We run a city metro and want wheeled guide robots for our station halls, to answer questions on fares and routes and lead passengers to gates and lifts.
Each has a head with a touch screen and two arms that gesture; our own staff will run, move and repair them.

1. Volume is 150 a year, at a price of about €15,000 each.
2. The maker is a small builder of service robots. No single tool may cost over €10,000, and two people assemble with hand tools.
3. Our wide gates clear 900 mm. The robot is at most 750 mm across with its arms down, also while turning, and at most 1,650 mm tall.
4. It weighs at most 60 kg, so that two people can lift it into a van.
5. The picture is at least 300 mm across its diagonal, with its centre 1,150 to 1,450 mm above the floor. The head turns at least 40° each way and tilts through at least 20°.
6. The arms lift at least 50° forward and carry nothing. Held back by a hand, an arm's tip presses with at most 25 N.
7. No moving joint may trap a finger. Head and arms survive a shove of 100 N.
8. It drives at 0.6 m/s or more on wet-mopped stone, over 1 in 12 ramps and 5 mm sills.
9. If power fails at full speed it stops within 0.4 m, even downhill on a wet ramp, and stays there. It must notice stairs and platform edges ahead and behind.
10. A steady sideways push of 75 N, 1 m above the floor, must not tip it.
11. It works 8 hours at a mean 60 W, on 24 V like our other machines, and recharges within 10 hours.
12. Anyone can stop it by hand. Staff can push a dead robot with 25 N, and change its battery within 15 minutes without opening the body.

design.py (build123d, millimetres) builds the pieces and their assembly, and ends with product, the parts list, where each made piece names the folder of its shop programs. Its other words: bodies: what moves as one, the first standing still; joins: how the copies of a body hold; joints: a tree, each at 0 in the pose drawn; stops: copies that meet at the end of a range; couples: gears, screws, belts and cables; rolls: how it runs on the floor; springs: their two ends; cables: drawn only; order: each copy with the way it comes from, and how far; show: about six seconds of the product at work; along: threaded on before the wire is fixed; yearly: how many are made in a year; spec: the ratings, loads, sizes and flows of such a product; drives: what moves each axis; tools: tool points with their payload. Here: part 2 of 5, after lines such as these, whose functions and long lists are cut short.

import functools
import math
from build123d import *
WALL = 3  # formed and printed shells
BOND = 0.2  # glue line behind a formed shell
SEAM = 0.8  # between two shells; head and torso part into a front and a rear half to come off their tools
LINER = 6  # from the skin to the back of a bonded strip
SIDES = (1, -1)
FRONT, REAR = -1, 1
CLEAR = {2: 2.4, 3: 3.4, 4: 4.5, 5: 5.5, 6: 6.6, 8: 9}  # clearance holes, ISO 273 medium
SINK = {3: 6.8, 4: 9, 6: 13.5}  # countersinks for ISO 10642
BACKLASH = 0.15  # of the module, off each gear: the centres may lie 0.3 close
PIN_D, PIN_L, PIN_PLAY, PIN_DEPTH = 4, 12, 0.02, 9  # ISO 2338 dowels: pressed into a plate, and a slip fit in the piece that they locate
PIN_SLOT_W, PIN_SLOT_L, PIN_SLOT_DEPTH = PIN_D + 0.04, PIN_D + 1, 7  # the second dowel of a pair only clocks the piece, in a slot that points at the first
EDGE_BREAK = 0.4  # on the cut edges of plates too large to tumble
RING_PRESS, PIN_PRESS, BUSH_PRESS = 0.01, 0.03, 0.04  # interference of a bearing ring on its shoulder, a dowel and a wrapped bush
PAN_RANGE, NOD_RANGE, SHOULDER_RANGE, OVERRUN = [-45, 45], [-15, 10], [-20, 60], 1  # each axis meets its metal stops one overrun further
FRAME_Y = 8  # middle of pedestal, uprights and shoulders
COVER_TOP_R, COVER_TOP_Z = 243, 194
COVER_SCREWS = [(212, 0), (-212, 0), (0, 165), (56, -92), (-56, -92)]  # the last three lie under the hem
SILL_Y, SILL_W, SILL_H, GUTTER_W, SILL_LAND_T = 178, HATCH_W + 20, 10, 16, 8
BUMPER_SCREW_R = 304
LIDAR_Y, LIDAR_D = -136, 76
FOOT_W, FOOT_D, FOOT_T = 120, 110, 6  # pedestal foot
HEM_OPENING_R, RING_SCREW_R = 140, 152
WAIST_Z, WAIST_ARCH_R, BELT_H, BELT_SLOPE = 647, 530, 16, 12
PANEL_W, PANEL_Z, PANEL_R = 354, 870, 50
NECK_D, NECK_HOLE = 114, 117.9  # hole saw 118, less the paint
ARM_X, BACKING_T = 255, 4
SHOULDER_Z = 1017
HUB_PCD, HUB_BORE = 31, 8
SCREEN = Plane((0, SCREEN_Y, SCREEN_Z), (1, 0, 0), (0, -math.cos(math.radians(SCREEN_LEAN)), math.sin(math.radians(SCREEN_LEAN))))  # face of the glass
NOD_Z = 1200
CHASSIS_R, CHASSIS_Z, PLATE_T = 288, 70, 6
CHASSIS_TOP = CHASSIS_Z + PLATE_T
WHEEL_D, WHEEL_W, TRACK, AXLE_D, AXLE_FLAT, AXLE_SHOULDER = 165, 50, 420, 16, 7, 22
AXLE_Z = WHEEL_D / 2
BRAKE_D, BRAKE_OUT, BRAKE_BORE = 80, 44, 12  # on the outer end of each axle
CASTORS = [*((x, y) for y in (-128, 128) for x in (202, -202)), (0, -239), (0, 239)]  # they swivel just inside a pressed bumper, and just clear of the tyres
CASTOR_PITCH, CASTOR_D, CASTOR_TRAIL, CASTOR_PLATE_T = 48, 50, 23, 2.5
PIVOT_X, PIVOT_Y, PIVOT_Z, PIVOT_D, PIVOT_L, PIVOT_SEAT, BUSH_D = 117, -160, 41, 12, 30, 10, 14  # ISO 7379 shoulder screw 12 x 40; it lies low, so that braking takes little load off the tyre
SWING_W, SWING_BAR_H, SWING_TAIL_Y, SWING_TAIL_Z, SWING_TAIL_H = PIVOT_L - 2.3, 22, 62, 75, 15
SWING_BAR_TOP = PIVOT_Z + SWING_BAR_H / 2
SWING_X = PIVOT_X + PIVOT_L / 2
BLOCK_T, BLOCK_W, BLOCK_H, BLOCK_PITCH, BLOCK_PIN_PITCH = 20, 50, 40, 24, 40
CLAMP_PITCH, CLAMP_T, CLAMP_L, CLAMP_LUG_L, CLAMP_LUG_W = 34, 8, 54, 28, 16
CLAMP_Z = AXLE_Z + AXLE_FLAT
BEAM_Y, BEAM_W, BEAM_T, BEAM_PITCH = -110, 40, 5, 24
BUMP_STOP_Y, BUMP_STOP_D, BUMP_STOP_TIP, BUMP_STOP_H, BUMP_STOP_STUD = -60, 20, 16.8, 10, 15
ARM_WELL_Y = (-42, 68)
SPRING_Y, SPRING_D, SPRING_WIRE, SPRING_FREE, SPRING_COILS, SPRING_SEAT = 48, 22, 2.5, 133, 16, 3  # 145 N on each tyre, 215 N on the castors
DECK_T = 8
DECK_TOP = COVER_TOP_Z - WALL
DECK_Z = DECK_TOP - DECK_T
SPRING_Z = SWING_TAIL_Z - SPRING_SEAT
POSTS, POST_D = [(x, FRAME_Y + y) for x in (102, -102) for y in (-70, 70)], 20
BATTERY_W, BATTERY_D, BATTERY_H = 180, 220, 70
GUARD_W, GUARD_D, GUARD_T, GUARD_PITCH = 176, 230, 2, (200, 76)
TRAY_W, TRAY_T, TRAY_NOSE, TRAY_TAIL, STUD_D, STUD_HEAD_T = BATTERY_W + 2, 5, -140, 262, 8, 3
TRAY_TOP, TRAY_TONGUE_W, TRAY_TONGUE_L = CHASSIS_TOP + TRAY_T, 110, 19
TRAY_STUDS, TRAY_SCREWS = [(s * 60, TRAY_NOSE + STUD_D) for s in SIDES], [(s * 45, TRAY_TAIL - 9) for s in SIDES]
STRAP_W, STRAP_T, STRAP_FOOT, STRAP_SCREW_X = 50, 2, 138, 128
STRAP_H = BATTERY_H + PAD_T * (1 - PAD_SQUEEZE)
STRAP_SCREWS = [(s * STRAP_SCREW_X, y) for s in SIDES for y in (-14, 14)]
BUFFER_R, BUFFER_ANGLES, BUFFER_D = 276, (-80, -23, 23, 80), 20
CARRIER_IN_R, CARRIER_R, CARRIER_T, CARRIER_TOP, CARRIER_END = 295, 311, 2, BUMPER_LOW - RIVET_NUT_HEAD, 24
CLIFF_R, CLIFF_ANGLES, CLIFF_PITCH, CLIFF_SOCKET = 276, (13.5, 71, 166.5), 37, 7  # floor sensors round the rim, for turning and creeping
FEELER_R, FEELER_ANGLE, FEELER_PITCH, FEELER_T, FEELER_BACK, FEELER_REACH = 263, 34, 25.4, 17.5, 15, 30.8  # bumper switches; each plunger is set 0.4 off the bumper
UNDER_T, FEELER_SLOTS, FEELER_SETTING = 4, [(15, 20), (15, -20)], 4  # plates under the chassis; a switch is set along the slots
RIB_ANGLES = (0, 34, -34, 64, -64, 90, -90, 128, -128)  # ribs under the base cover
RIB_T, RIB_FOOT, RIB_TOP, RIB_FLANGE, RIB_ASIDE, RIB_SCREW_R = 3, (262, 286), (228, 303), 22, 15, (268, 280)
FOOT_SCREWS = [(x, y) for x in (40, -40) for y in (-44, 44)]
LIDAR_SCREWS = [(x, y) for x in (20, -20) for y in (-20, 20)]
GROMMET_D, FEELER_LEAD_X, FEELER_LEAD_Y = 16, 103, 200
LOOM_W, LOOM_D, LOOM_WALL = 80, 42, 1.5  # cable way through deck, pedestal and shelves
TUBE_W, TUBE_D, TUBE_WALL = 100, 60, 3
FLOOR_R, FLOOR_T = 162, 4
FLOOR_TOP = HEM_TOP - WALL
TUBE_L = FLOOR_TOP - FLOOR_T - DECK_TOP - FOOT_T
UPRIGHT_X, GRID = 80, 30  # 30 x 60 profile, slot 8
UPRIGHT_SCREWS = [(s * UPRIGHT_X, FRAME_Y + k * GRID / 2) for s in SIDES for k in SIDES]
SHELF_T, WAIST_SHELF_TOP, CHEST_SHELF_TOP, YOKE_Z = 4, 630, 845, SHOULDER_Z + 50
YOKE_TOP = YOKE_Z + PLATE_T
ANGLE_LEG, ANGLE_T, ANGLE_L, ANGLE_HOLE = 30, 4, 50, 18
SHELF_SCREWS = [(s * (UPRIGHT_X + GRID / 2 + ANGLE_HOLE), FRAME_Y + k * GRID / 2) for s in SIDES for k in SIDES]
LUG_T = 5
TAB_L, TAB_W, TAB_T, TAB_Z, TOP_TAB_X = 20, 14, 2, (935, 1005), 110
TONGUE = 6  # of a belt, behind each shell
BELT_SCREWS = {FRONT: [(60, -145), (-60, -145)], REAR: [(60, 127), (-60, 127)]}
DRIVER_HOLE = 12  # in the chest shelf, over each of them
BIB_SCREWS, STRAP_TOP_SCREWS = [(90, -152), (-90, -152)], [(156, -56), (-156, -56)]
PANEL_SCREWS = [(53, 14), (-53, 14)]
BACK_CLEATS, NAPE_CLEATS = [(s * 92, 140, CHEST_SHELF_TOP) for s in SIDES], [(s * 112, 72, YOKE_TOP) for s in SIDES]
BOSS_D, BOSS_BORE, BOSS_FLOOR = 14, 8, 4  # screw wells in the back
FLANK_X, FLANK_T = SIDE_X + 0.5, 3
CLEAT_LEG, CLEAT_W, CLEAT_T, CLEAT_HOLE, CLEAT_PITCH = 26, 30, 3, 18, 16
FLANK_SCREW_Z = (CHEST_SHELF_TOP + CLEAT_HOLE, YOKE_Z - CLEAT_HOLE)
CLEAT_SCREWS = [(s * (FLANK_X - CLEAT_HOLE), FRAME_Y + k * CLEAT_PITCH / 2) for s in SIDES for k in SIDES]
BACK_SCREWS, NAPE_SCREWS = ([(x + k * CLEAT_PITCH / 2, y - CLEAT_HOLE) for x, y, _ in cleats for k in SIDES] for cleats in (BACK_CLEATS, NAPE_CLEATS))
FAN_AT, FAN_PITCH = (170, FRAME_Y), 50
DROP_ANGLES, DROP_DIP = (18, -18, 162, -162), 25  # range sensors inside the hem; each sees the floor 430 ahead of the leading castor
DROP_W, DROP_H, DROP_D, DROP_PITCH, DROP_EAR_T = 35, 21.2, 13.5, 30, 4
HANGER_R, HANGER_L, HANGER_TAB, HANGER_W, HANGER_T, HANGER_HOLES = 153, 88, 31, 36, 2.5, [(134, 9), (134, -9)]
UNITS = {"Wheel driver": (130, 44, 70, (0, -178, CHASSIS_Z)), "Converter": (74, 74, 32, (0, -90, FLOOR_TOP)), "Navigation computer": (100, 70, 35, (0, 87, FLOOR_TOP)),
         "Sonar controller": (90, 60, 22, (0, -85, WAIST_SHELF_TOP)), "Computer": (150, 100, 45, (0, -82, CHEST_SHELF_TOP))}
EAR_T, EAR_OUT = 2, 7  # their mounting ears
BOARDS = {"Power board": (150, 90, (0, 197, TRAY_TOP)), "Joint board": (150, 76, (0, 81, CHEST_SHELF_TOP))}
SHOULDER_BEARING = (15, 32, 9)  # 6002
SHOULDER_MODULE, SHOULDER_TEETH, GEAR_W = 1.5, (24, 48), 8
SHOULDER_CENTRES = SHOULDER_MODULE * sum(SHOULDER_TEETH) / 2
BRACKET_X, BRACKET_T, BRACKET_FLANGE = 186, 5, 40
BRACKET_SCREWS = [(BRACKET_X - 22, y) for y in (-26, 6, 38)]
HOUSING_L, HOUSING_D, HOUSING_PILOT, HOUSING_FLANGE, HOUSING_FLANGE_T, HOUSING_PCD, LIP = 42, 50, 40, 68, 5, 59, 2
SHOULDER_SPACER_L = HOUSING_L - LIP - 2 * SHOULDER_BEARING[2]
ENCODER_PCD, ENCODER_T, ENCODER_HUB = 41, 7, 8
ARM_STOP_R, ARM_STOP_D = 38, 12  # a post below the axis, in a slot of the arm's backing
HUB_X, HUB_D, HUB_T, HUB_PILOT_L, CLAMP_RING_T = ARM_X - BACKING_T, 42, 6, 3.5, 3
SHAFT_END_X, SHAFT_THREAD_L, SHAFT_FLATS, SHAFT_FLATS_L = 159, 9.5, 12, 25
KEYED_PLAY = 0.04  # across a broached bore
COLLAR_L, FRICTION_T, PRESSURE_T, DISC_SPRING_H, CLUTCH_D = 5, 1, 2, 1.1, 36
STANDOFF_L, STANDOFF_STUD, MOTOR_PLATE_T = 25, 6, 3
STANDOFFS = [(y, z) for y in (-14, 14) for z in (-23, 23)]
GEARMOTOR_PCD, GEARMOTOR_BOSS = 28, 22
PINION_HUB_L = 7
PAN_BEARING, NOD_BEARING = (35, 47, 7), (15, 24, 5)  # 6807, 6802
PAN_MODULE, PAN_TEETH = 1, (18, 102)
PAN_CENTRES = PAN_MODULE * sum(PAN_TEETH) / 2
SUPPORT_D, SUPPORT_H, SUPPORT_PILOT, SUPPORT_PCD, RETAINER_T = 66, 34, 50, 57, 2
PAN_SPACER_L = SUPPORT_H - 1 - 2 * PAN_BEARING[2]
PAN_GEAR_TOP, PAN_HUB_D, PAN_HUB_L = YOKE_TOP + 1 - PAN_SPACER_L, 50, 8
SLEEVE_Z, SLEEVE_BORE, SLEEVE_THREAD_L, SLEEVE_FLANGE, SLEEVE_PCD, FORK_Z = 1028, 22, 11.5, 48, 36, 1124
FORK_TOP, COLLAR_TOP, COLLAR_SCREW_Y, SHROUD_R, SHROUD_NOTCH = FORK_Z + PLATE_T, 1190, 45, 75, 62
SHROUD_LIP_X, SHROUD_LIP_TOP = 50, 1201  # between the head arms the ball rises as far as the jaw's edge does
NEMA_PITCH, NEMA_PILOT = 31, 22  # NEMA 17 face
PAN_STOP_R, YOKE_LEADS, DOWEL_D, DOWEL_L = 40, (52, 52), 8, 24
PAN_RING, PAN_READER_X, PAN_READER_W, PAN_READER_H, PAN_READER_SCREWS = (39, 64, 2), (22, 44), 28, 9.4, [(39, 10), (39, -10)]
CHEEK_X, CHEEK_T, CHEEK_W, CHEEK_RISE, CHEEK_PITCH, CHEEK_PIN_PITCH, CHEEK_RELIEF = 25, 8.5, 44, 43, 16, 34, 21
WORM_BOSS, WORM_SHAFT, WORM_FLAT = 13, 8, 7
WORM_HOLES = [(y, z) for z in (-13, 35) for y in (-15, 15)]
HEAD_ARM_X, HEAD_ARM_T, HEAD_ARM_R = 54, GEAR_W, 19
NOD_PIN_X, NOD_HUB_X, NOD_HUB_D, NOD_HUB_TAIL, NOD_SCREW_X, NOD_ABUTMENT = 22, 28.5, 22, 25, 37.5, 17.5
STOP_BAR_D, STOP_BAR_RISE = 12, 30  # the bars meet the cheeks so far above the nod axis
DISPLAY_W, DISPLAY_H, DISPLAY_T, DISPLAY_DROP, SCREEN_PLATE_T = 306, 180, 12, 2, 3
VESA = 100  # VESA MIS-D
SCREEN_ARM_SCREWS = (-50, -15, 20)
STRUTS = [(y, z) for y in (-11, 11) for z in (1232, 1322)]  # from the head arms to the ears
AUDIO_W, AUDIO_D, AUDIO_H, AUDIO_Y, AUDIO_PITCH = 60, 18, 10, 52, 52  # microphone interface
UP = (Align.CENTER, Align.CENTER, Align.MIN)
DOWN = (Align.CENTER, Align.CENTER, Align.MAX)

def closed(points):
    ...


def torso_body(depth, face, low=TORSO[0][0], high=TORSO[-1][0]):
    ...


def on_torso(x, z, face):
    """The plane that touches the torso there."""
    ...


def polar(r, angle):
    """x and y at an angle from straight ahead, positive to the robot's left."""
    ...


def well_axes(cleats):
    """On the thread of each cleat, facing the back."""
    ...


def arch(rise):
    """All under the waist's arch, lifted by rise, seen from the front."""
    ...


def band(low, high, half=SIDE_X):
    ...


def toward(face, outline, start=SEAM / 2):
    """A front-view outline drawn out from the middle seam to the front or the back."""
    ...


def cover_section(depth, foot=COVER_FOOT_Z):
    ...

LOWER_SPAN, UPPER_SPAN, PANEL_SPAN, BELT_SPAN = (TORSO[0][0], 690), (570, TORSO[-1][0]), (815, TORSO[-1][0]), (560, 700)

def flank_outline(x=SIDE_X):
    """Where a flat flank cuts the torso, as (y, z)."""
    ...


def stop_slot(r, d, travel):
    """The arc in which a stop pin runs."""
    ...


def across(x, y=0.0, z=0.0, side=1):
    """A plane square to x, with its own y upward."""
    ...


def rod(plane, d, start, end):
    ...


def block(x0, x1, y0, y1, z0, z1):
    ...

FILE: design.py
def make_neck_collar():
    """Inside the jaw it flares into a ball about the nod axis, so the gap round it never opens to a finger."""
    centre = NOD_Z - FORK_TOP
    with BuildPart() as collar:
        for depth, floor, mode in ((0, 0, Mode.ADD), (WALL, 4, Mode.SUBTRACT)):
            with BuildSketch(Plane.XZ):
                Rectangle(NECK_D / 2 - depth, centre, align=Align.MIN)
                with Locations((0, centre)):
                    Circle(SHROUD_R - depth)
                with Locations((0, floor)):
                    Rectangle(NECK_D, SHROUD_LIP_TOP - FORK_TOP, align=Align.MIN, mode=Mode.INTERSECT)
            revolve(axis=Axis.Z, mode=mode)
        add(rod(across(0, 0, centre), SHROUD_NOTCH, -NECK_D, NECK_D), mode=Mode.SUBTRACT)  # the head arms and the clutch go in here
        add([block(s * SHROUD_LIP_X, s * NECK_D, -NECK_D, NECK_D, COLLAR_TOP - FORK_TOP, NECK_D) for s in SIDES], mode=Mode.SUBTRACT)
        add(rod(Plane((NOD_SCREW_X, 0, centre), z_dir=(0, 1, 0)), 8, 0, NECK_D), mode=Mode.SUBTRACT)  # a driver reaches the hub's set screw
        with BuildSketch():
            Circle(NECK_D / 2 - WALL)
            Rectangle(NECK_D, 2 * COLLAR_SCREW_Y - 14, mode=Mode.INTERSECT)
        extrude(amount=4, mode=Mode.SUBTRACT)
        with GridLocations(0, 2 * COLLAR_SCREW_Y, 1, 2):
            Hole(CLEAR[4] / 2)
    return collar.part


# ---------------------------------------------------------------- strips bonded behind the torso shells

def liner(face, span, outline, lugs=(), screws=(), start=SEAM / 2):
    """A strip behind a shell, with lugs that reach in to the frame; screws: (x, y, z) under each hole."""
    with BuildPart() as room:
        add(torso_body(LINER, face, *span))
        if lugs:
            add(lugs, mode=Mode.SUBTRACT)
    with BuildPart() as strip:
        add([toward(face, outline, start), *lugs])
        add(torso_body(WALL + BOND, face, *span), mode=Mode.INTERSECT)
        add(room.part, mode=Mode.SUBTRACT)
        if screws:
            with Locations(*screws):
                Cylinder(CLEAR[4] / 2, LUG_T, align=UP, mode=Mode.SUBTRACT)
    return strip.part


BELT_PLACES = {face: Pos(0, 0, WAIST_Z) * Rot(face * BELT_SLOPE, 0, 0) * Rot(0, 0, -45) for face in (FRONT, REAR)}


def waist_belt(face):
    """The band between the two waist seams, with a tongue behind each shell. It lies flat and on the diagonal, as it is printed."""
    with BuildPart() as foot:  # stands on the lower shell's edge, and sets the seam
        add(torso_body(1, face, *BELT_SPAN))
        add(toward(face, (band(570, 690) & arch(BELT_H / 2)) - arch(0.12 - SEAM / 2), TONGUE + 1), mode=Mode.INTERSECT)
        add(torso_body(WALL + 1, face, *BELT_SPAN), mode=Mode.SUBTRACT)
    with BuildPart() as belt:
        add(torso_body(0, face, *BELT_SPAN))
        add(toward(face, (band(570, 690) & arch(BELT_H - SEAM / 2)) - arch(SEAM / 2)), mode=Mode.INTERSECT)
        add(torso_body(WALL + 1.5, face, *BELT_SPAN), mode=Mode.SUBTRACT)
        add(foot.part)
        add(liner(face, BELT_SPAN, (band(570, 690) & arch(BELT_H + TONGUE)) - arch(-TONGUE), start=TONGUE))
        add(BELT_PLACES[face].inverse() * belt.part.solid(), mode=Mode.REPLACE)
    return belt.part


def make_front_belt():
    return waist_belt(FRONT)


def make_rear_belt():
    return waist_belt(REAR)


def waist_rib(face):
    """Carries a lower shell and its belt on the waist shelf."""
    screws = BELT_SCREWS[face]
    lugs = [block(x - 10, x + 10, y - 9 * face, 260 * face, WAIST_SHELF_TOP, WAIST_SHELF_TOP + LUG_T) for x, y in screws]
    return liner(face, BELT_SPAN, band(WAIST_SHELF_TOP - 20, WAIST_Z, 73) & arch(-TONGUE - BOND / 2), lugs, [(x, y, WAIST_SHELF_TOP) for x, y in screws])


def make_front_waist_rib():
    return waist_rib(FRONT)


def make_rear_waist_rib():
    return waist_rib(REAR)


def make_chest_rib():
    """Carries the upper front shell, and is the ledge that the chest panel hooks behind."""
    lugs = [block(x - 10, x + 10, -260, y + 9, CHEST_SHELF_TOP, CHEST_SHELF_TOP + LUG_T) for x, y in BIB_SCREWS]
    return liner(FRONT, PANEL_SPAN, band(CHEST_SHELF_TOP - 4, PANEL_Z + 10, 106), lugs, [(x, y, CHEST_SHELF_TOP) for x, y in BIB_SCREWS])


def shoulder_lug(side):
    """Holds a top end of the upper front shell on the top plate."""
    x, y = STRAP_TOP_SCREWS[side < 0]
    pad = Pos(side * (PANEL_W / 2 + 10), 0) * band(YOKE_TOP - 10, YOKE_TOP + 20, 18)
    return liner(FRONT, PANEL_SPAN, pad, [block(x - 9 * side, x + 30 * side, -200, y + 9, YOKE_TOP, YOKE_TOP + LUG_T)], [(x, y, YOKE_TOP)])


def make_left_shoulder_lug():
    return shoulder_lug(1)


def make_right_shoulder_lug():
    return shoulder_lug(-1)


def make_lip_tab():
    """Bonded behind a seam, it keeps the two edges flush."""
    with BuildPart() as tab:
        with BuildSketch():
            RectangleRounded(TAB_L, TAB_W, 3)
        extrude(amount=TAB_T)
    return tab.part


def make_panel_spine():
    """Hooks behind the chest rib below; its fork reaches round the neck to two screws under the upper rear shell."""
    (x, y), _ = PANEL_SCREWS
    half = [(12, -200), (12, -115), (x + 8, -35), (x + 8, y + 9), (x - 8, y + 9), (x - 8, -28), (4, -90)]
    fork = Face(Wire.make_polygon([(u, v, YOKE_TOP) for u, v in [*half, *((-u, v) for u, v in half[::-1])]]))
    inside = on_torso(0, PANEL_Z + 14, FRONT).origin.Y + LINER + 0.6
    lugs = [block(-12, 12, -260, inside + 3, PANEL_Z + 11, PANEL_Z + 17), block(-12, 12, inside, inside + 3, PANEL_Z + 5, PANEL_Z + 12),
            Solid.extrude(fork, (0, 0, LUG_T))]
    return liner(FRONT, PANEL_SPAN, band(PANEL_Z + 10.5, YOKE_TOP + 25, 16), lugs, [(x, y, YOKE_TOP) for x, y in PANEL_SCREWS])


def welled_rib(outline, cleats, ledges=()):
    """A strip behind the upper rear shell, with a screw well down to each cleat."""
    axes = well_axes(cleats)
    with BuildPart() as rib:
        add(liner(REAR, PANEL_SPAN, outline, [*ledges, *(rod(p, BOSS_D, 0, 80) for p in axes)]))
        add([rod(p, BOSS_BORE, BOSS_FLOOR, 80) for p in axes], mode=Mode.SUBTRACT)
        add([rod(p, CLEAR[3], 0, BOSS_FLOOR) for p in axes], mode=Mode.SUBTRACT)
    return rib.part


def make_back_rib():
    return welled_rib(band(CHEST_SHELF_TOP - 4, CHEST_SHELF_TOP + 30, 106), BACK_CLEATS, [block(-40, 40, 132, 260, CHEST_SHELF_TOP, CHEST_SHELF_TOP + LUG_T)])


def make_nape_rib():
    return welled_rib(band(YOKE_TOP + 4, YOKE_TOP + 30, 130), NAPE_CLEATS)


def flank_panel(side):
    """Closes the flat flank; its edge is the dark line round the arm."""
    with BuildPart() as panel:
        extrude(Face(closed([(side * y, z) for y, z in flank_outline()])), FLANK_T, dir=(0, 0, 1))
        with Locations((side * FRAME_Y, SHOULDER_Z)):
            Hole(HUB_D / 2 + 1)
        with Locations((side * FRAME_Y, SHOULDER_Z - ARM_STOP_R)):
            Hole(ARM_STOP_D / 2 + 2)
        with Locations(*[(side * FRAME_Y, z, FLANK_T) for z in FLANK_SCREW_Z]):
            CounterSinkHole(CLEAR[3] / 2, SINK[3] / 2, counter_sink_angle=90)
    return panel.part


def make_left_flank_panel():
    return flank_panel(1)


def make_right_flank_panel():
    return flank_panel(-1)


# ---------------------------------------------------------------- plates

def square(dx, dy, x=0.0, y=0.0):
    return [(x + i * dx / 2, y + j * dy / 2) for i in SIDES for j in SIDES]


def circle_of(pcd, count=4, start=45):
    return [polar(pcd / 2, start + 90 + 360 * k / count) for k in range(count)]


def unit_screws(name):
    w, d, _, (x, y, _) = UNITS[name]
    return square(w + 2 * EAR_OUT, d - 24, x, y)


def board_holes(name):
    w, d, _ = BOARDS[name]
    return square(w - 10, d - 10) + [(0, 0)]


def board_screws(name):
    return [(BOARDS[name][2][0] + x, BOARDS[name][2][1] + y) for x, y in board_holes(name)]


def under_chassis(r, angle):
    return Plane((*polar(r, angle), CHASSIS_Z), (*polar(1, angle), 0), (0, 0, -1))


CASTOR_SCREWS = [p for x, y in CASTORS for p in square(CASTOR_PITCH, CASTOR_PITCH, x, y)]
BLOCK_SCREWS, BLOCK_PINS = (square(2 * PIVOT_X - BLOCK_T, pitch, 0, PIVOT_Y) for pitch in (BLOCK_PITCH, BLOCK_PIN_PITCH))
BUMPER_SCREWS = [polar(BUMPER_SCREW_R, a) for a in BUFFER_ANGLES]
BUFFERS = [polar(BUFFER_R, a + turn) for turn in (0, 180) for a in BUFFER_ANGLES]
FEELERS = [under_chassis(FEELER_R, turn + s * FEELER_ANGLE) for turn in (0, 180) for s in SIDES]
FEELER_HOLES, FEELER_LEADS = [(0, k * FEELER_PITCH / 2) for k in SIDES], square(2 * FEELER_LEAD_X, 2 * FEELER_LEAD_Y)
FEELER_SCREWS = [tuple(p.from_local_coords((*slot, 0)))[:2] for p in FEELERS for slot in FEELER_SLOTS]
CLIFFS, CLIFF_HOLES = [under_chassis(CLIFF_R, s * a) for s in SIDES for a in CLIFF_ANGLES], [(0, k * CLIFF_PITCH / 2) for k in SIDES]
CLIFF_SCREWS = [tuple(p.from_local_coords((*spot, 0)))[:2] for p in CLIFFS for spot in CLIFF_HOLES]
DRIVER_Y, DRIVER_WAY = UNITS["Wheel driver"][3][1], (UNITS["Wheel driver"][0] + 4 * EAR_OUT + 4, UNITS["Wheel driver"][1] + 2)
DRIVER_SCREWS = square(DRIVER_WAY[0] + 12, 28, 0, DRIVER_Y)
GUIDES, BUMP_STOPS, BEAM_SCREWS = [(s * SWING_X, SPRING_Y) for s in SIDES], [(s * SWING_X, BUMP_STOP_Y) for s in SIDES], square(2 * SWING_X, BEAM_PITCH, 0, BEAM_Y)
RIB_SCREWS = [polar(r, a) for a in RIB_ANGLES for r in RIB_SCREW_R]
HANGERS = [Plane((0, 0, FLOOR_TOP - FLOOR_T), (*polar(1, a), 0), (0, 0, 1)) for a in DROP_ANGLES]
HANGER_SCREWS = [tuple(p.from_local_coords((*spot, 0)))[:2] for p in HANGERS for spot in HANGER_HOLES]
GUARD_SCREWS = square(*GUARD_PITCH, 0, FRAME_Y)
PEDESTAL_SCREWS = [(x, FRAME_Y + y) for x, y in FOOT_SCREWS]
FAN_SCREWS = square(FAN_PITCH, FAN_PITCH, *FAN_AT)
YOKE_BRACKET_SCREWS = [(s * x, FRAME_Y + s * y) for s in SIDES for x, y in BRACKET_SCREWS]
STEPPER_SCREWS = square(NEMA_PITCH, NEMA_PITCH, 0, PAN_CENTRES)
CHEEK_SCREWS, CHEEK_PINS = (square(2 * CHEEK_X + CHEEK_T, pitch) for pitch in (CHEEK_PITCH, CHEEK_PIN_PITCH))
SLEEVE_PINS = [(0, k * SLEEVE_PCD / 2) for k in SIDES]
ENCODER_SCREWS, RETAINER_SCREWS = circle_of(ENCODER_PCD, 3, 30), circle_of(ENCODER_PCD, 3, 90)
AUDIO_SCREWS = [(k * AUDIO_PITCH / 2, AUDIO_Y) for k in SIDES]
PLATE_ARM_SCREWS = [(s * (HEAD_ARM_X + HEAD_ARM_T / 2), y) for s in SIDES for y in SCREEN_ARM_SCREWS]

# Tapped and countersunk holes of each plate, by thread, and the holes reamed for dowels
TAPS = {"chassis": {6: CASTOR_SCREWS + BUMP_STOPS, 4: TRAY_STUDS + TRAY_SCREWS + DRIVER_SCREWS + FEELER_SCREWS + RIB_SCREWS, 3: CLIFF_SCREWS},
        "tray": {4: [(y, x) for x, y in STRAP_SCREWS], 3: board_screws("Power board")}, "driver": {4: unit_screws("Wheel driver")},
        "deck": {8: PEDESTAL_SCREWS, 4: COVER_SCREWS, 3: GUARD_SCREWS}, "retainer": {3: ENCODER_SCREWS},
        "floor": {4: circle_of(2 * RING_SCREW_R) + HANGER_SCREWS + unit_screws("Converter") + unit_screws("Navigation computer")},
        "waist": {4: BELT_SCREWS[FRONT] + BELT_SCREWS[REAR] + unit_screws("Sonar controller")},
        "chest": {4: BIB_SCREWS + BACK_SCREWS + CLEAT_SCREWS + FAN_SCREWS + unit_screws("Computer"), 3: board_screws("Joint board")},
        "yoke": {4: circle_of(SUPPORT_PCD) + STRAP_TOP_SCREWS + NAPE_SCREWS + CLEAT_SCREWS + PANEL_SCREWS},
        "fork": {4: [(0, k * COLLAR_SCREW_Y) for k in SIDES]}}
SINKS = {"chassis": {6: BUFFERS}, "feeler": {4: FEELER_HOLES}, "deck": {6: POSTS + GUIDES}, "retainer": {4: RETAINER_SCREWS}, "screen": {3: PLATE_ARM_SCREWS + AUDIO_SCREWS}}
OPEN_THREADS = RIB_SCREWS + TRAY_STUDS + TRAY_SCREWS  # nothing covers most of them under the chassis
DOWELS = {"chassis": BLOCK_PINS, "fork": CHEEK_PINS + SLEEVE_PINS}
# Windows that save weight: x, y, width, depth
WINDOWS = {"chassis": [(0, -10, 100, 230), (0, 165, 140, 64)], "deck": [(0, 122, 100, 50), (168, -4, 56, 52), (-168, -4, 56, 52)], "floor": [(0, -92, 58, 64), (0, 94, 84, 50)],
           "waist": [(0, 82, 130, 62), (0, -88, 76, 100)], "chest": [(0, -82, 136, 88), (34, 81, 50, 56), (-34, 81, 50, 56)]}


def plate(outline, thickness, clear, name=None):
    """A flat piece with its clearance holes by thread, and the tapped, countersunk and reamed holes and the windows listed under its name."""
    with BuildPart() as flat:
        extrude(outline, thickness, dir=(0, 0, 1))
        for x, y, w, d in WINDOWS.get(name, ()):
            with BuildSketch(), Locations((x, y)):
                RectangleRounded(w, d, 10)
            extrude(amount=thickness, mode=Mode.SUBTRACT)
        for d, spots in [*((CLEAR[size], spots) for size, spots in clear.items()), *TAPS.get(name, {}).items()]:
            with Locations(*spots):
                Hole(d / 2)
        for size, spots in SINKS.get(name, {}).items():
            with Locations(*[(x, y, thickness) for x, y in spots]):
                CounterSinkHole(CLEAR[size] / 2, SINK[size] / 2, counter_sink_angle=90)
        if name in DOWELS:
            with Locations(*DOWELS[name]):
                Hole((PIN_D - PIN_PRESS) / 2)
    return flat.part


def rims(face):
    """A plate's outline and its openings, without the round holes."""
    return [face.outer_wire(), *(wire for wire in face.inner_wires() if len(wire.edges()) > 1)]


def deburred(blank, mouths=()):
    """A plate with its rims broken on both sides, and the mouths of M4 threads on its underside."""
    with BuildPart() as flat:
        add(blank)
        chamfer([edge for face in flat.faces().filter_by(Plane.XY) for wire in rims(face) for edge in wire.edges()], EDGE_BREAK)
        if mouths:
            with Locations(*[Plane((x, y, 0), z_dir=(0, 0, -1)) for x, y in mouths]):
                CounterSinkHole(2, 2 + EDGE_BREAK, counter_sink_angle=90)
    return flat.part


def dowel_seats(face, pitch):
    """Cutters for a pair of dowels along a face's y: a reamed hole and a slot."""
    with BuildPart() as seats:
        with Locations(face), Locations((0, -pitch / 2)):
            Cylinder((PIN_D + PIN_PLAY) / 2, PIN_DEPTH, align=UP)
        with BuildSketch(face), Locations((0, pitch / 2)):
            SlotOverall(PIN_SLOT_L, PIN_SLOT_W, rotation=90)
        extrude(amount=PIN_SLOT_DEPTH)
    return seats.part


def chassis_blank():
    with BuildSketch() as well:  # for a wheel, its brake and its swing arm
        with Locations((TRACK / 2, 0)):
            Rectangle(WHEEL_W + 12, WHEEL_D + 18)
            Rectangle(BRAKE_OUT + 4, BRAKE_D + 14, align=(Align.MIN, Align.CENTER))
        with Locations((PIVOT_X - 2, ARM_WELL_Y[0])):
            Rectangle(TRACK / 2 - PIVOT_X, ARM_WELL_Y[1] - ARM_WELL_Y[0], align=Align.MIN)
        fillet(well.vertices(), 5)
    with BuildSketch() as outline:
        Circle(CHASSIS_R)
        add([well.sketch, well.sketch.mirror(Plane.YZ)], mode=Mode.SUBTRACT)
        with Locations(*FEELER_LEADS):  # leads of the bumper switches
            Circle(GROMMET_D / 2, mode=Mode.SUBTRACT)
        with Locations(*[(p.origin.X, p.origin.Y) for p in CLIFFS]):  # sockets of the floor sensors
            Circle((CLIFF_SOCKET + 1) / 2, mode=Mode.SUBTRACT)
        with Locations((0, DRIVER_Y)):  # the wheel driver comes up through here
            RectangleRounded(*DRIVER_WAY, 5, mode=Mode.SUBTRACT)
    return plate(outline.sketch, PLATE_T, {6: POSTS + BLOCK_SCREWS + BUFFERS}, "chassis")


def make_chassis_plate():
    return deburred(chassis_blank(), OPEN_THREADS)


def make_battery_tray():
    """Carries battery and power board, and shields them from a wet floor; its nose slides under two studs, and two screws hold its tail."""
    with BuildSketch() as outline:
        with Locations((0, TRAY_NOSE)):
            Rectangle(TRAY_W, TRAY_TAIL - TRAY_TONGUE_L - TRAY_NOSE, align=(Align.CENTER, Align.MIN))
            Rectangle(TRAY_TONGUE_W, TRAY_TAIL - TRAY_NOSE, align=(Align.CENTER, Align.MIN))  # passes between the rear cliff sensors
        fillet(outline.vertices(), 8)
        with Locations(*[(x, TRAY_NOSE) for x, _ in TRAY_STUDS]):
            SlotCenterToCenter(2 * STUD_D, STUD_D + 1, rotation=90, mode=Mode.SUBTRACT)
            RegularPolygon(STUD_D, 4, mode=Mode.SUBTRACT)  # lead-in
    return plate(outline.sketch, TRAY_T, {4: TRAY_SCREWS}, "tray")


def make_driver_plate():
    with BuildSketch() as outline:
        with Locations((0, DRIVER_Y)):
            RectangleRounded(DRIVER_WAY[0] + 26, DRIVER_WAY[1] + 4, 10)
    return plate(outline.sketch, UNDER_T, {4: DRIVER_SCREWS}, "driver")


def make_switch_plate():
    with BuildSketch() as outline:
        with Locations((8, 0)):
            RectangleRounded(31, 54, 4)
        with Locations(*FEELER_SLOTS):
            SlotCenterToCenter(FEELER_SETTING, CLEAR[4], mode=Mode.SUBTRACT)
    return plate(outline.sketch, UNDER_T, {}, "feeler")


def loom_way(grow=0.0):
    return Pos(0, FRAME_Y) * RectangleRounded(LOOM_W + 2 * grow, LOOM_D + 2 * grow, 10 + grow, mode=Mode.PRIVATE)


def make_loom_bush():
    """Lines a cable way; the looms are tied to its bar."""
    with BuildPart() as bush:
        for grow, amount in ((3, LOOM_WALL), (-BOND, -SHELF_T)):
            with BuildSketch():
                add(loom_way(grow))
                add(loom_way(-BOND - LOOM_WALL), mode=Mode.SUBTRACT)
                with Locations((0, FRAME_Y)):
                    Rectangle(LOOM_W - LOOM_WALL, 5)
            extrude(amount=amount)
    return bush.part


def make_deck():
    half = [(45, -180), (122, -80), (222, -20), (222, 20), (178, 72), (122, 94), (40, SILL_Y - 2)]
    with BuildSketch() as outline:
        Polygon(*half, *((-x, y) for x, y in half[::-1]), align=None)
        fillet(outline.vertices(), 12)
        add(loom_way(), mode=Mode.SUBTRACT)
        with Locations((0, LIDAR_Y)):
            Circle(9, mode=Mode.SUBTRACT)
    return plate(outline.sketch, DECK_T, {3: [(x, LIDAR_Y + y) for x, y in LIDAR_SCREWS]}, "deck")


def make_loom_guard():
    """Hangs under the deck and carries the looms, so that the battery slides out clear of them."""
    with BuildSketch() as outline:
        with Locations((0, FRAME_Y)):
            Rectangle(GUARD_W, GUARD_D)
            Rectangle(GUARD_PITCH[0] + 14, GUARD_PITCH[1] + 16)
        fillet(outline.vertices(), 6)
    return plate(outline.sketch, GUARD_T, {3: GUARD_SCREWS})


def make_pedestal_foot():
    with BuildSketch() as outline:
        with Locations((0, FRAME_Y)):
            RectangleRounded(FOOT_W, FOOT_D, 10)
        add(loom_way(3), mode=Mode.SUBTRACT)
    return plate(outline.sketch, FOOT_T, {8: PEDESTAL_SCREWS})


def make_torso_floor():
    with BuildSketch() as windows:  # they save weight, and let cooling air up
        Circle(HEM_OPENING_R - 2)
        Rectangle(2 * UPRIGHT_X - 16, 2 * FLOOR_R, mode=Mode.SUBTRACT)
        with Locations((0, FRAME_Y)):
            Rectangle(2 * UPRIGHT_X + GRID + 20, 2 * GRID + 24, mode=Mode.SUBTRACT)
        fillet(windows.vertices(), 8)
    with BuildSketch() as outline:
        Circle(FLOOR_R)
        add([loom_way(), windows.sketch], mode=Mode.SUBTRACT)
        with Locations(*PEDESTAL_SCREWS):  # a driver reaches the foot's screws through these
            Circle(7, mode=Mode.SUBTRACT)
    return plate(outline.sketch, FLOOR_T, {8: UPRIGHT_SCREWS}, "floor")


def shelf(half, radius, name, holes=()):
    with BuildSketch() as outline:
        Polygon(*half, *((-x, y) for x, y in half[::-1]), align=None)
        fillet(outline.vertices(), radius)
        add(loom_way(), mode=Mode.SUBTRACT)
        with Locations((0, FRAME_Y)), GridLocations(2 * UPRIGHT_X, 0, 2, 1):
            RectangleRounded(GRID + 1, 2 * GRID + 1, 1.5, mode=Mode.SUBTRACT)
        for spot, d in holes:
            with Locations(spot):
                Circle(d / 2, mode=Mode.SUBTRACT)
    return plate(outline.sketch, SHELF_T, {4: SHELF_SCREWS}, name)


def make_waist_shelf():
    return shelf([(80, -160), (130, -50), (130, 60), (74, 135)], 15, "waist")


def make_chest_shelf():
    return shelf([(108, -166), (FLANK_X - 4, -22), (FLANK_X - 4, 38), (104, 142)], 12, "chest", [(FAN_AT, 56), *((p, DRIVER_HOLE) for p in BELT_SCREWS[FRONT] + BELT_SCREWS[REAR])])


def make_top_plate():
    half = [(168, -72), (192, -46), (192, -10), (FLANK_X - 6, -10), (FLANK_X - 6, 26), (192, 26), (192, 60), (34, 86)]
    with BuildSketch() as outline:
        Polygon(*half, *((-x, y) for x, y in half[::-1]), align=None)
        fillet(outline.vertices(), 5)
        Circle(SUPPORT_PILOT / 2 + 0.1, mode=Mode.SUBTRACT)
        with Locations((0, PAN_CENTRES)):
            Circle(NEMA_PILOT / 2 + 0.1, mode=Mode.SUBTRACT)
        add(stop_slot(PAN_STOP_R, DOWEL_D, PAN_RANGE), mode=Mode.SUBTRACT)
        with Locations(YOKE_LEADS):  # lead of the stepper
            Circle(GROMMET_D / 2, mode=Mode.SUBTRACT)
    return plate(outline.sketch, PLATE_T, {8: UPRIGHT_SCREWS, 5: YOKE_BRACKET_SCREWS, 3: STEPPER_SCREWS + PAN_READER_SCREWS}, "yoke")


def make_axle_clamp():
    """Bears on the axle's flat; its lug lands on the chassis when the wheel hangs."""
    with BuildSketch() as outline:
        Rectangle(25, CLAMP_L)
        Rectangle(CLAMP_LUG_L, CLAMP_LUG_W, align=(Align.MAX, Align.CENTER))
        fillet(outline.vertices(), 3)
    return plate(outline.sketch, CLAMP_T, {6: [(0, k * CLAMP_PITCH / 2) for k in SIDES]})


def make_twist_beam():
    """Ties the two swing arms: they rise together freely, and it twists against a lean with 9 N for each mm between the wheels, at 100 MPa with one wheel fully up."""
    with BuildSketch() as outline:
        with Locations((0, BEAM_Y)):
            RectangleRounded(2 * SWING_X + SWING_W, BEAM_W, 4)
    return plate(outline.sketch, BEAM_T, {5: BEAM_SCREWS})

def carrier_blank():
    with BuildSketch() as outline:
        Circle(CARRIER_R)
        Circle(CARRIER_IN_R, mode=Mode.SUBTRACT)
        split(bisect_by=Plane.XZ.offset(CARRIER_END))
        with Locations(*[Rot(0, 0, a - 90) * Pos(CARRIER_IN_R + 2, 0) for a in BUFFER_ANGLES]):  # a lug under each buffer
            Rectangle(CARRIER_IN_R - BUFFER_R + 14, BUFFER_D + 8, align=(Align.MAX, Align.CENTER))
        fillet(outline.vertices(), 5)
    return plate(outline.sketch, CARRIER_T, {4: BUMPER_SCREWS, 6: BUFFERS[:len(BUFFER_ANGLES)]})


def make_bumper_carrier():
    return deburred(carrier_blank())


def annulus(outer, inner):
    with BuildSketch() as outline:
        Circle(outer / 2)
        Circle(inner / 2, mode=Mode.SUBTRACT)
    return outline.sketch


def make_motor_plate():
    with BuildSketch() as outline:
        RectangleRounded(42, 60, 5)
        Circle(GEARMOTOR_BOSS / 2 + 0.1, mode=Mode.SUBTRACT)
    return plate(outline.sketch, MOTOR_PLATE_T, {4: STANDOFFS, 3: circle_of(GEARMOTOR_PCD)})


def make_arm_clamp_ring():
    return plate(annulus(HUB_D + 2, HUB_BORE + 6), CLAMP_RING_T, {4: circle_of(HUB_PCD)})


def washer_bore():
    with BuildSketch() as bore:
        Circle(SHOULDER_BEARING[0] / 2 + KEYED_PLAY)
        Rectangle(CLUTCH_D, SHAFT_FLATS + KEYED_PLAY, mode=Mode.INTERSECT)
    return bore.sketch


def make_pressure_washer():
    """Keyed on the two flats of a clutch shaft, with half a degree of play."""
    with BuildSketch() as outline:
        Circle(CLUTCH_D / 2)
        add(washer_bore(), mode=Mode.SUBTRACT)
    return plate(outline.sketch, PRESSURE_T, {})


def make_shoulder_retainer():
    """Shuts the bearings into their housing; its ear carries the arm's stop post."""
    with BuildSketch() as outline:
        Polygon((-22, 0), (-11, -ARM_STOP_R - 10), (11, -ARM_STOP_R - 10), (22, 0), align=None)
        fillet(outline.vertices().group_by(Axis.Y)[0], 8)
        Circle(HOUSING_D / 2 + 2)
        Circle(SHOULDER_BEARING[1] / 2 - LIP, mode=Mode.SUBTRACT)
    return plate(outline.sketch, COLLAR_L, {6: [(0, -ARM_STOP_R)]}, "retainer")


def make_bearing_retainer():
    return plate(annulus(SUPPORT_D + 2, PAN_BEARING[1] - 3), RETAINER_T, {4: circle_of(SUPPORT_PCD)})


def make_fork_base():
    return plate(annulus(NECK_D - 2, SLEEVE_BORE), PLATE_T, {4: circle_of(SLEEVE_PCD) + CHEEK_SCREWS}, "fork")


def make_screen_plate():
    with BuildSketch() as outline:
        RectangleRounded(2 * (HEAD_ARM_X + HEAD_ARM_T) + 8, VESA + 24, 8)
        RectangleRounded(50, 84, 10, mode=Mode.SUBTRACT)
    return plate(outline.sketch, SCREEN_PLATE_T, {4: square(VESA, VESA)}, "screen")


def behind_screen(rise, depth=0.0):
    """A point on the back of the screen plate, as (y, z) from the nod axis."""
    p = SCREEN.from_local_coords((0, rise, -DISPLAY_T - SCREEN_PLATE_T - depth))
    return p.Y, p.Z - NOD_Z


def head_arm_outline():
    low, high = SCREEN_ARM_SCREWS[0] - 9, SCREEN_ARM_SCREWS[-1] + 9
    with BuildSketch() as outline:
        Polygon(behind_screen(high), behind_screen(low), behind_screen(low, 20), (-HEAD_ARM_R, -HEAD_ARM_R), (HEAD_ARM_R, -HEAD_ARM_R), (HEAD_ARM_R, 8),
                (44, 14), (44, 32), (20, 48), (20, 132), behind_screen(high, 20), align=None)
        Polygon(behind_screen(high - 20, 22), behind_screen(low + 14, 22), (-40, 42), (8, 42), (8, 112), align=None, mode=Mode.SUBTRACT)
        fillet(outline.vertices(), 4)
    return outline.sketch


HEAD_ARM_TAPS = [Plane((*behind_screen(rise), HEAD_ARM_T / 2), z_dir=(-SCREEN.z_dir.Y, -SCREEN.z_dir.Z, 0)) for rise in SCREEN_ARM_SCREWS]
STOP_BARS = [tuple(Vector(face * (CHEEK_W + STOP_BAR_D) / 2, STOP_BAR_RISE).rotate(Axis.Z, -end - face * OVERRUN))[:2] for face, end in zip((FRONT, REAR), NOD_RANGE)]


def make_head_arm():
    with BuildPart() as arm:
        extrude(head_arm_outline(), HEAD_ARM_T, dir=(0, 0, 1))
        Hole(NOD_BEARING[0] / 2 + 0.05)
        with Locations(*STOP_BARS):
            Hole(CLEAR[5] / 2)
        with Locations(*[(y, z - NOD_Z) for y, z in STRUTS]):
            Hole(2)
        add([*(rod(p, 3, 0, 11) for p in HEAD_ARM_TAPS), rod(across(0, 0, HEAD_ARM_T / 2), 4, 0, HEAD_ARM_R)], mode=Mode.SUBTRACT)
    return arm.part


# ---------------------------------------------------------------- bent sheet

def folded(corners, thickness, width):
    """A strip bent along the corners of its middle line in XZ, with an inside radius of one thickness."""
    with BuildPart() as strip:
        with BuildSketch(Plane.XZ):
            with BuildLine():
                FilletPolyline(*corners, radius=1.5 * thickness)
            trace(line_width=thickness)
        extrude(amount=width / 2, both=True)
    return strip.part


STRAP_SIDE = BATTERY_D / 2 + 1 + STRAP_T / 2


def make_battery_strap():
    half = [(STRAP_FOOT, STRAP_T / 2), (STRAP_SIDE, STRAP_T / 2), (STRAP_SIDE, STRAP_H + STRAP_T / 2)]
    with BuildPart() as strap:
        add(folded([*half, *((-x, z) for x, z in half[::-1])], STRAP_T, STRAP_W))
        with Locations(*STRAP_SCREWS):
            Hole(CLEAR[4] / 2)
    return strap.part


def make_cleat():
    with BuildPart() as cleat:
        add(folded([(-CLEAT_LEG, CLEAT_T / 2), (-CLEAT_T / 2, CLEAT_T / 2), (-CLEAT_T / 2, CLEAT_LEG)], CLEAT_T, CLEAT_W))
        with Locations((-CLEAT_HOLE, 0)), GridLocations(0, CLEAT_PITCH, 1, 2):
            Hole(CLEAR[4] / 2)
        with Locations(across(0, 0, CLEAT_HOLE)):
            Hole(1.5)
    return cleat.part


def rib_web():
    """x runs out from the robot's axis, y up from the chassis; the top edge is the inside of the cover."""
    (near, far), (inner, outer), high = RIB_FOOT, RIB_TOP, DECK_TOP - CHASSIS_TOP
    inside = Pos(-RIB_ASIDE ** 2 / (2 * COVER_TOP_R), -CHASSIS_TOP) * Plane.XZ.to_local_coords(cover_section(WALL, CHASSIS_TOP))
    with BuildSketch() as web:
        Polygon((near, 2 * RIB_T), (far, 2 * RIB_T), (far, 16), (outer, 40), (outer, high + 1), (inner, high + 1), (inner, high - 8), (inner + 8, high - 8), (near, 64), align=None)
        add(inside, mode=Mode.INTERSECT)
        fillet(web.vertices().group_by(Axis.X)[-1], RIB_T)
    return web.sketch


def make_cover_rib():
    """Takes a foot or a bag on the cover's ledge down to the chassis, so that the rim stays off the bumper."""
    with BuildPart() as rib:
        extrude(rib_web(), RIB_T, dir=(0, 0, 1))
        revolve(rib.faces().sort_by(Axis.Y)[0], Axis((0, 2 * RIB_T, 2 * RIB_T), (1, 0, 0)), -90)
        add(block(*RIB_FOOT, 0, RIB_T, 2 * RIB_T, RIB_FLANGE))
        add([rod(Plane((r, 0, RIB_ASIDE), z_dir=(0, 1, 0)), CLEAR[4], 0, RIB_T) for r in RIB_SCREW_R], mode=Mode.SUBTRACT)
    return rib.part


HANGER_KNEE = Plane((HANGER_R, 0, -HANGER_L), (0, 1, 0), (math.cos(math.radians(DROP_DIP)), 0, -math.sin(math.radians(DROP_DIP))))
DROP_SEAT, DROP_HOLES = Plane(HANGER_KNEE.location * Pos(0, DROP_H / 2 - HANGER_TAB, HANGER_T / 2)), [(k * DROP_PITCH / 2, 0) for k in SIDES]


def make_sensor_hanger():
    """Hangs a drop sensor from the torso floor, just inside the hem's foot."""
    end = HANGER_KNEE.from_local_coords((0, -HANGER_TAB, 0))
    with BuildPart() as hanger:
        add(folded([(HANGER_HOLES[0][0] - 8, -HANGER_T / 2), (HANGER_R, -HANGER_T / 2), (HANGER_R, -HANGER_L), (end.X, end.Z)], HANGER_T, HANGER_W))
        add([*(disc(CLEAR[4], -HANGER_T, 0, p) for p in HANGER_HOLES), *(DROP_SEAT * disc(2, -HANGER_T, 0, p) for p in DROP_HOLES)], mode=Mode.SUBTRACT)
    return hanger.part


BRACKET_EDGES, BRACKET_R = (-38, 50), 6
BRACKET_BEND = YOKE_Z - SHOULDER_Z - BRACKET_T - BRACKET_R
BRACKET_TAPS = circle_of(HOUSING_PCD) + [(SHOULDER_CENTRES + y, z) for y, z in STANDOFFS]


def bracket_web():
    near, far = BRACKET_EDGES
    with BuildSketch() as web:
        Polygon((near, -38), (SHOULDER_CENTRES + 22, -38), (SHOULDER_CENTRES + 22, 30), (far, 30), (far, BRACKET_BEND), (near, BRACKET_BEND), align=None)
        fillet(web.vertices().filter_by_position(Axis.Y, -50, 31), 4)
        Circle(HOUSING_PILOT / 2 + 0.1, mode=Mode.SUBTRACT)
    return web.sketch


def make_shoulder_bracket():
    """z runs outward along the shoulder's axis, y up."""
    near, far = BRACKET_EDGES
    top = YOKE_Z - SHOULDER_Z
    with BuildPart() as bracket:
        extrude(bracket_web(), BRACKET_T, dir=(0, 0, 1))
        revolve(bracket.faces().sort_by(Axis.Y)[-1], Axis((0, BRACKET_BEND, -BRACKET_R), (-1, 0, 0)), 90)
        add(block(near, far, top - BRACKET_T, top, BRACKET_T - BRACKET_FLANGE, -BRACKET_R))
        with Locations(*BRACKET_TAPS):
            Hole(2)
        add([rod(Plane((y, top, x - BRACKET_X), z_dir=(0, -1, 0)), 5, 0, BRACKET_T) for x, y in BRACKET_SCREWS], mode=Mode.SUBTRACT)
    return bracket.part


# ---------------------------------------------------------------- sawn and milled pieces

# Round bars, tapped at both ends: diameter, length, thread, its depth
BARS = {"Deck post": (POST_D, DECK_Z - CHASSIS_TOP, 6, 16), "Nod stop bar": (STOP_BAR_D, 2 * HEAD_ARM_X, 5, 12)}


def tapped_bar(name):
    d, length, size, depth = BARS[name]
    with BuildPart() as bar:
        Cylinder(d / 2, length, align=UP)
        with Locations((0, 0, 0), (0, 0, length)):
            Cylinder(size / 2, 2 * depth, mode=Mode.SUBTRACT)
    return bar.part


def make_deck_post():
    return tapped_bar("Deck post")


def make_nod_stop_bar():
    return tapped_bar("Nod stop bar")


def make_pivot_block():
    """Hangs under the chassis; z runs down."""
    with BuildPart() as stand:
        Box(BLOCK_T, BLOCK_W, BLOCK_H, align=UP)
        with Locations(across(BLOCK_T / 2, 0, CHASSIS_Z - PIVOT_Z)):
            CounterBoreHole(5, PIVOT_D / 2, PIVOT_SEAT)  # the screw's shoulder bears in the bore
        chamfer(stand.edges().filter_by(GeomType.CIRCLE).group_by(Axis.X)[-1], LEAD_IN)
        add(dowel_seats(Plane.XY, BLOCK_PIN_PITCH), mode=Mode.SUBTRACT)
        with GridLocations(0, BLOCK_PITCH, 1, 2):
            Cylinder(3, 16, align=UP, mode=Mode.SUBTRACT)
    return stand.part


SWING_TOP = CLAMP_Z - 0.5  # the axle's flat stands proud, so the clamp bears on it


def swing_outline():
    """A low bar under the chassis, whose head rises through the well to the axle."""
    nose, low, head, belly = PIVOT_Y - SWING_BAR_H / 2, PIVOT_Z - SWING_BAR_H / 2, CLAMP_L / 2, SWING_TAIL_Z - SWING_TAIL_H
    hollows = [(belly - low - head, belly), (head, SWING_TAIL_Z), (-head, SWING_BAR_TOP)]
    with BuildSketch() as outline:
        Polygon((nose, low), (-head, low), hollows[0], (SWING_TAIL_Y, belly), (SWING_TAIL_Y, SWING_TAIL_Z), hollows[1], (head, SWING_TOP), (-head, SWING_TOP), hollows[2], (nose, SWING_BAR_TOP), align=None)
        fillet(outline.vertices().group_by(Axis.X)[0], 10)
        fillet([outline.vertices().sort_by_distance(p)[0] for p in hollows], 8)
        with Locations((0, AXLE_Z + 10)):
            SlotCenterToCenter(20, AXLE_D, rotation=90, mode=Mode.SUBTRACT)
    return outline.sketch


SWING_TAPS = [*((k * CLAMP_PITCH / 2, SWING_TOP, 6, 16) for k in SIDES), *((BEAM_Y + k * BEAM_PITCH / 2, SWING_BAR_TOP, 5, 13) for k in SIDES)]  # place, thread, depth


def make_swing_arm():
    """x runs to the robot's back, y up from the floor."""
    with BuildPart() as arm:
        extrude(swing_outline(), SWING_W / 2, both=True)
        with Locations((PIVOT_Y, PIVOT_Z)):
            Hole(BUSH_D / 2)
        chamfer(arm.edges().filter_by(GeomType.CIRCLE).filter_by(lambda e: abs(e.radius - BUSH_D / 2) < 0.01), 0.4)
        add([rod(Plane((x, y, 0), z_dir=(0, -1, 0)), size, 0, depth) for x, y, size, depth in SWING_TAPS], mode=Mode.SUBTRACT)
        add(rod(Plane((SPRING_Y, SPRING_Z, 0), z_dir=(0, 1, 0)), SPRING_D + 1, 0, SPRING_SEAT), mode=Mode.SUBTRACT)
    return arm.part


def make_pedestal_tube():
    with BuildPart() as tube:
        with BuildSketch():
            RectangleRounded(TUBE_W, TUBE_D, 2 * TUBE_WALL)
            RectangleRounded(TUBE_W - 2 * TUBE_WALL, TUBE_D - 2 * TUBE_WALL, TUBE_WALL, mode=Mode.SUBTRACT)
        extrude(amount=TUBE_L)
    return tube.part


def upright_section():
    slot = [(0, 4.1), (-2.2, 4.1), (-2.2, 8.25), (-5, 8.25), (-9, 4.25)]
    with BuildSketch() as section:
        RectangleRounded(GRID, 2 * GRID, 2)
        for k in SIDES:
            with Locations((0, k * GRID / 2)):
                Circle(3.4, mode=Mode.SUBTRACT)
                with PolarLocations(GRID / 2, 3, 90 - 90 * k, 270):
                    Polygon(*slot, *((x, -y) for x, y in slot[::-1]), align=None, mode=Mode.SUBTRACT)
        Polygon((12.8, -4.5), (12.8, 4.5), (8.8, 4.5), (4.5, 8.8), (-4.5, 8.8), (-8.8, 4.5), (-12.8, 4.5), (-12.8, -4.5), (-8.8, -4.5), (-4.5, -8.8), (4.5, -8.8), (8.8, -4.5), align=None, mode=Mode.SUBTRACT)
    return section.sketch


def make_upright():
    length = YOKE_Z - FLOOR_TOP
    with BuildPart() as upright:
        extrude(upright_section(), length)
        with Locations((0, 0, 0), (0, 0, length)), GridLocations(0, GRID, 1, 2):
            Cylinder(4, 2 * 24, mode=Mode.SUBTRACT)
    return upright.part


def make_shelf_angle():
    """The leg along y has the clearance holes, the leg along x the threads."""
    with BuildPart() as angle:
        with BuildSketch():
            Rectangle(ANGLE_LEG, ANGLE_T, align=Align.MIN)
            Rectangle(ANGLE_T, ANGLE_LEG, align=Align.MIN)
        extrude(amount=ANGLE_L / 2, both=True)
        for k in SIDES:
            add([rod(across(0, ANGLE_HOLE, k * GRID / 2), CLEAR[5], 0, ANGLE_T), rod(Plane((ANGLE_HOLE, 0, k * GRID / 2), z_dir=(0, 1, 0)), 4, 0, ANGLE_T)], mode=Mode.SUBTRACT)
    return angle.part


CHEEK_FOOT = Plane((0, FORK_TOP - NOD_Z, CHEEK_T / 2), (0, 0, 1), (0, 1, 0))


def cheek_outline():
    with BuildSketch() as outline:
        with Locations((0, CHEEK_RISE)):
            Rectangle(CHEEK_W, CHEEK_RISE + NOD_Z - FORK_TOP, align=(Align.CENTER, Align.MAX))
        fillet(outline.vertices().group_by(Axis.Y)[-1], 5)
    return outline.sketch


def make_fork_cheek():
    with BuildPart() as cheek:
        extrude(cheek_outline(), CHEEK_T)
        with Locations((0, 0, CHEEK_T)):
            CounterBoreHole((WORM_BOSS + PIN_PLAY) / 2, (NOD_BEARING[1] - RING_PRESS) / 2, NOD_BEARING[2])  # the small bore centres the worm motor's boss
            Cylinder(CHEEK_RELIEF / 2, NOD_BEARING[2] + 1, align=DOWN, mode=Mode.SUBTRACT)
        chamfer(cheek.edges().filter_by(GeomType.CIRCLE).group_by(Axis.Z)[-1].sort_by(SortBy.RADIUS)[-1], 0.4)
        with Locations(*WORM_HOLES):
            Hole(CLEAR[4] / 2)
        with Locations(CHEEK_FOOT), GridLocations(0, CHEEK_PITCH, 1, 2):
            Cylinder(2, 12, align=UP, mode=Mode.SUBTRACT)
        add(dowel_seats(CHEEK_FOOT, CHEEK_PIN_PITCH), mode=Mode.SUBTRACT)
    return cheek.part


# ---------------------------------------------------------------- turned pieces

# Steps from z = 0 upward as (diameter, length): outside, then inside. Each end has a lead-in.
LEAD_IN = 0.4
ENCODER_X = BRACKET_X + HOUSING_L + COLLAR_L
HUB_SHOULDER_X = ENCODER_X + ENCODER_HUB
CHEEK_FACE_X, NOD_CLUTCH_X = CHEEK_X + CHEEK_T, HEAD_ARM_X - FRICTION_T - PRESSURE_T
STUD_L = TRAY_T + 0.4 + STUD_HEAD_T
TURNED = {
    "Spring guide": ([(SPRING_D + 2, SPRING_SEAT), (SPRING_D - 2 * SPRING_WIRE - 1, 6), (12, 44)], []),
    "Shoulder housing": ([(HOUSING_PILOT, BRACKET_T), (HOUSING_FLANGE, HOUSING_FLANGE_T), (HOUSING_D, HOUSING_L - BRACKET_T - HOUSING_FLANGE_T)], [(28, LIP), (SHOULDER_BEARING[1], HOUSING_L - LIP)]),
    "Shoulder shaft": ([(HUB_BORE + 3.8, HUB_PILOT_L), (HUB_D, HUB_T), (20, HUB_X - HUB_T - HUB_SHOULDER_X), (SHOULDER_BEARING[0], HUB_SHOULDER_X - SHAFT_END_X)], [(HUB_BORE, HUB_X + HUB_PILOT_L - SHAFT_END_X)]),
    "Shoulder inner spacer": ([(19, SHOULDER_SPACER_L)], [(SHOULDER_BEARING[0] + 0.25, SHOULDER_SPACER_L)]),
    "Shoulder outer spacer": ([(SHOULDER_BEARING[1] - 0.2, SHOULDER_SPACER_L)], [(28, SHOULDER_SPACER_L)]),
    "Thrust collar": ([(19, COLLAR_L)], [(SHOULDER_BEARING[0] + 0.1, COLLAR_L)]),
    "Arm stop post": ([(ARM_STOP_D, ARM_X - 0.5 - ENCODER_X)], []),
    "Shoulder gear": ([(SHOULDER_MODULE * (SHOULDER_TEETH[1] + 2), GEAR_W)], [(SHOULDER_BEARING[0] + 0.1, GEAR_W)]),
    "Shoulder pinion": ([(SHOULDER_MODULE * (SHOULDER_TEETH[0] + 2), GEAR_W + 1), (20, PINION_HUB_L)], [(8, GEAR_W + 1 + PINION_HUB_L)]),
    "Neck support": ([(SUPPORT_PILOT, 4), (SUPPORT_D, SUPPORT_H)], [(PAN_BEARING[1] - 3, 5), (PAN_BEARING[1], SUPPORT_H - 1)]),
    "Neck sleeve": ([(SLEEVE_FLANGE, FORK_Z - YOKE_TOP - SUPPORT_H - 3), (38, 3), (PAN_BEARING[0], YOKE_TOP + SUPPORT_H - SLEEVE_Z)], [(SLEEVE_BORE, FORK_Z - SLEEVE_Z)]),
    "Pan inner spacer": ([(38.4, PAN_SPACER_L)], [(PAN_BEARING[0] + 0.2, PAN_SPACER_L)]),
    "Pan outer spacer": ([(PAN_BEARING[1] - 0.2, PAN_SPACER_L)], [(43.6, PAN_SPACER_L)]),
    "Pan gear": ([(PAN_MODULE * (PAN_TEETH[1] + 2), GEAR_W), (PAN_HUB_D, PAN_HUB_L)], [(PAN_BEARING[0] + 0.05, GEAR_W + PAN_HUB_L)]),
    "Pan pinion": ([(PAN_MODULE * (PAN_TEETH[0] + 2), GEAR_W + 1), (14, PINION_HUB_L)], [(5, GEAR_W + 1 + PINION_HUB_L)]),
    "Nod pin": ([(12, CHEEK_FACE_X - NOD_BEARING[2] - NOD_PIN_X), (NOD_BEARING[0], NOD_BEARING[2]), (NOD_ABUTMENT, HEAD_ARM_X - CHEEK_FACE_X), (NOD_BEARING[0], HEAD_ARM_T)], []),
    "Nod hub": ([(NOD_BEARING[0], CHEEK_FACE_X - NOD_HUB_X), (NOD_ABUTMENT, 0.5), (NOD_HUB_D, NOD_CLUTCH_X - CHEEK_FACE_X - 0.5), (NOD_BEARING[0], NOD_HUB_TAIL)],
                [(2 * WORM_FLAT - WORM_SHAFT, NOD_CLUTCH_X + NOD_HUB_TAIL - NOD_HUB_X)]),
    "Tray stud": ([(2 * STUD_D, STUD_HEAD_T), (STUD_D, STUD_L - STUD_HEAD_T)], [(CLEAR[4], STUD_L)]),
}


def corners(steps, way):
    """(radius, z) along stepped diameters, with a lead-in at both ends; way is 1 outside and -1 inside."""
    points, z = [], 0
    for d, length in steps:
        points += [(d / 2, z), (d / 2, z + length)]
        z += length
    (first, _), (last, _) = points[0], points[-1]
    return [(first - way * LEAD_IN, 0), (first, LEAD_IN), *points[1:-1], (last, z - LEAD_IN), (last - way * LEAD_IN, z)]


def turned(name):
    outside, inside = TURNED[name]
    rim = corners(outside, 1)
    with BuildPart() as piece:
        with BuildSketch(Plane.XZ):
            Polygon(*rim, *(corners(inside, -1)[::-1] if inside else [(0, rim[-1][1]), (0, 0)]), align=None)
        revolve(axis=Axis.Z)
    return piece.part


def toothed(module, teeth):
    """Outline of a 20 degree involute spur gear, with a tooth on +x."""
    pitch, pressure = module * teeth / 2, math.radians(20)
    base, root, tip = pitch * math.cos(pressure), pitch - 1.25 * module, pitch + 1.05 * module

    def flank(r, k, side):
        roll = math.acos(min(base / r, 1))
        half = (math.pi / 2 - BACKLASH) / teeth + math.tan(pressure) - pressure - math.tan(roll) + roll
        return polar(r, 90 + 360 * k / teeth + side * math.degrees(half))
    radii = [max(base, root) + (tip - max(base, root)) * f for f in (0, 0.45, 1)]
    edges = []
    for k in range(teeth):
        for side in SIDES:
            edges.append(Edge.make_three_point_arc(*[flank(r, k, side) for r in radii]))
            if root < base:
                edges.append(Edge.make_line(flank(root, k, side), flank(base, k, side)))
        edges += [Edge.make_line(flank(tip, k, -1), flank(tip, k, 1)), Edge.make_line(flank(root, k, 1), flank(root, k + 1, -1))]
    return Face(Wire(edges))


def gear(name, module, teeth, set_screw=0):
    (_, width), *hub = TURNED[name][0]
    with BuildPart() as wheel:
        add(turned(name))
        extrude(toothed(module, teeth), 30, both=True, mode=Mode.INTERSECT)
        if set_screw:
            add(rod(across(0, 0, width + hub[0][1] / 2), set_screw, 0, hub[0][0] / 2), mode=Mode.SUBTRACT)
    return wheel.part
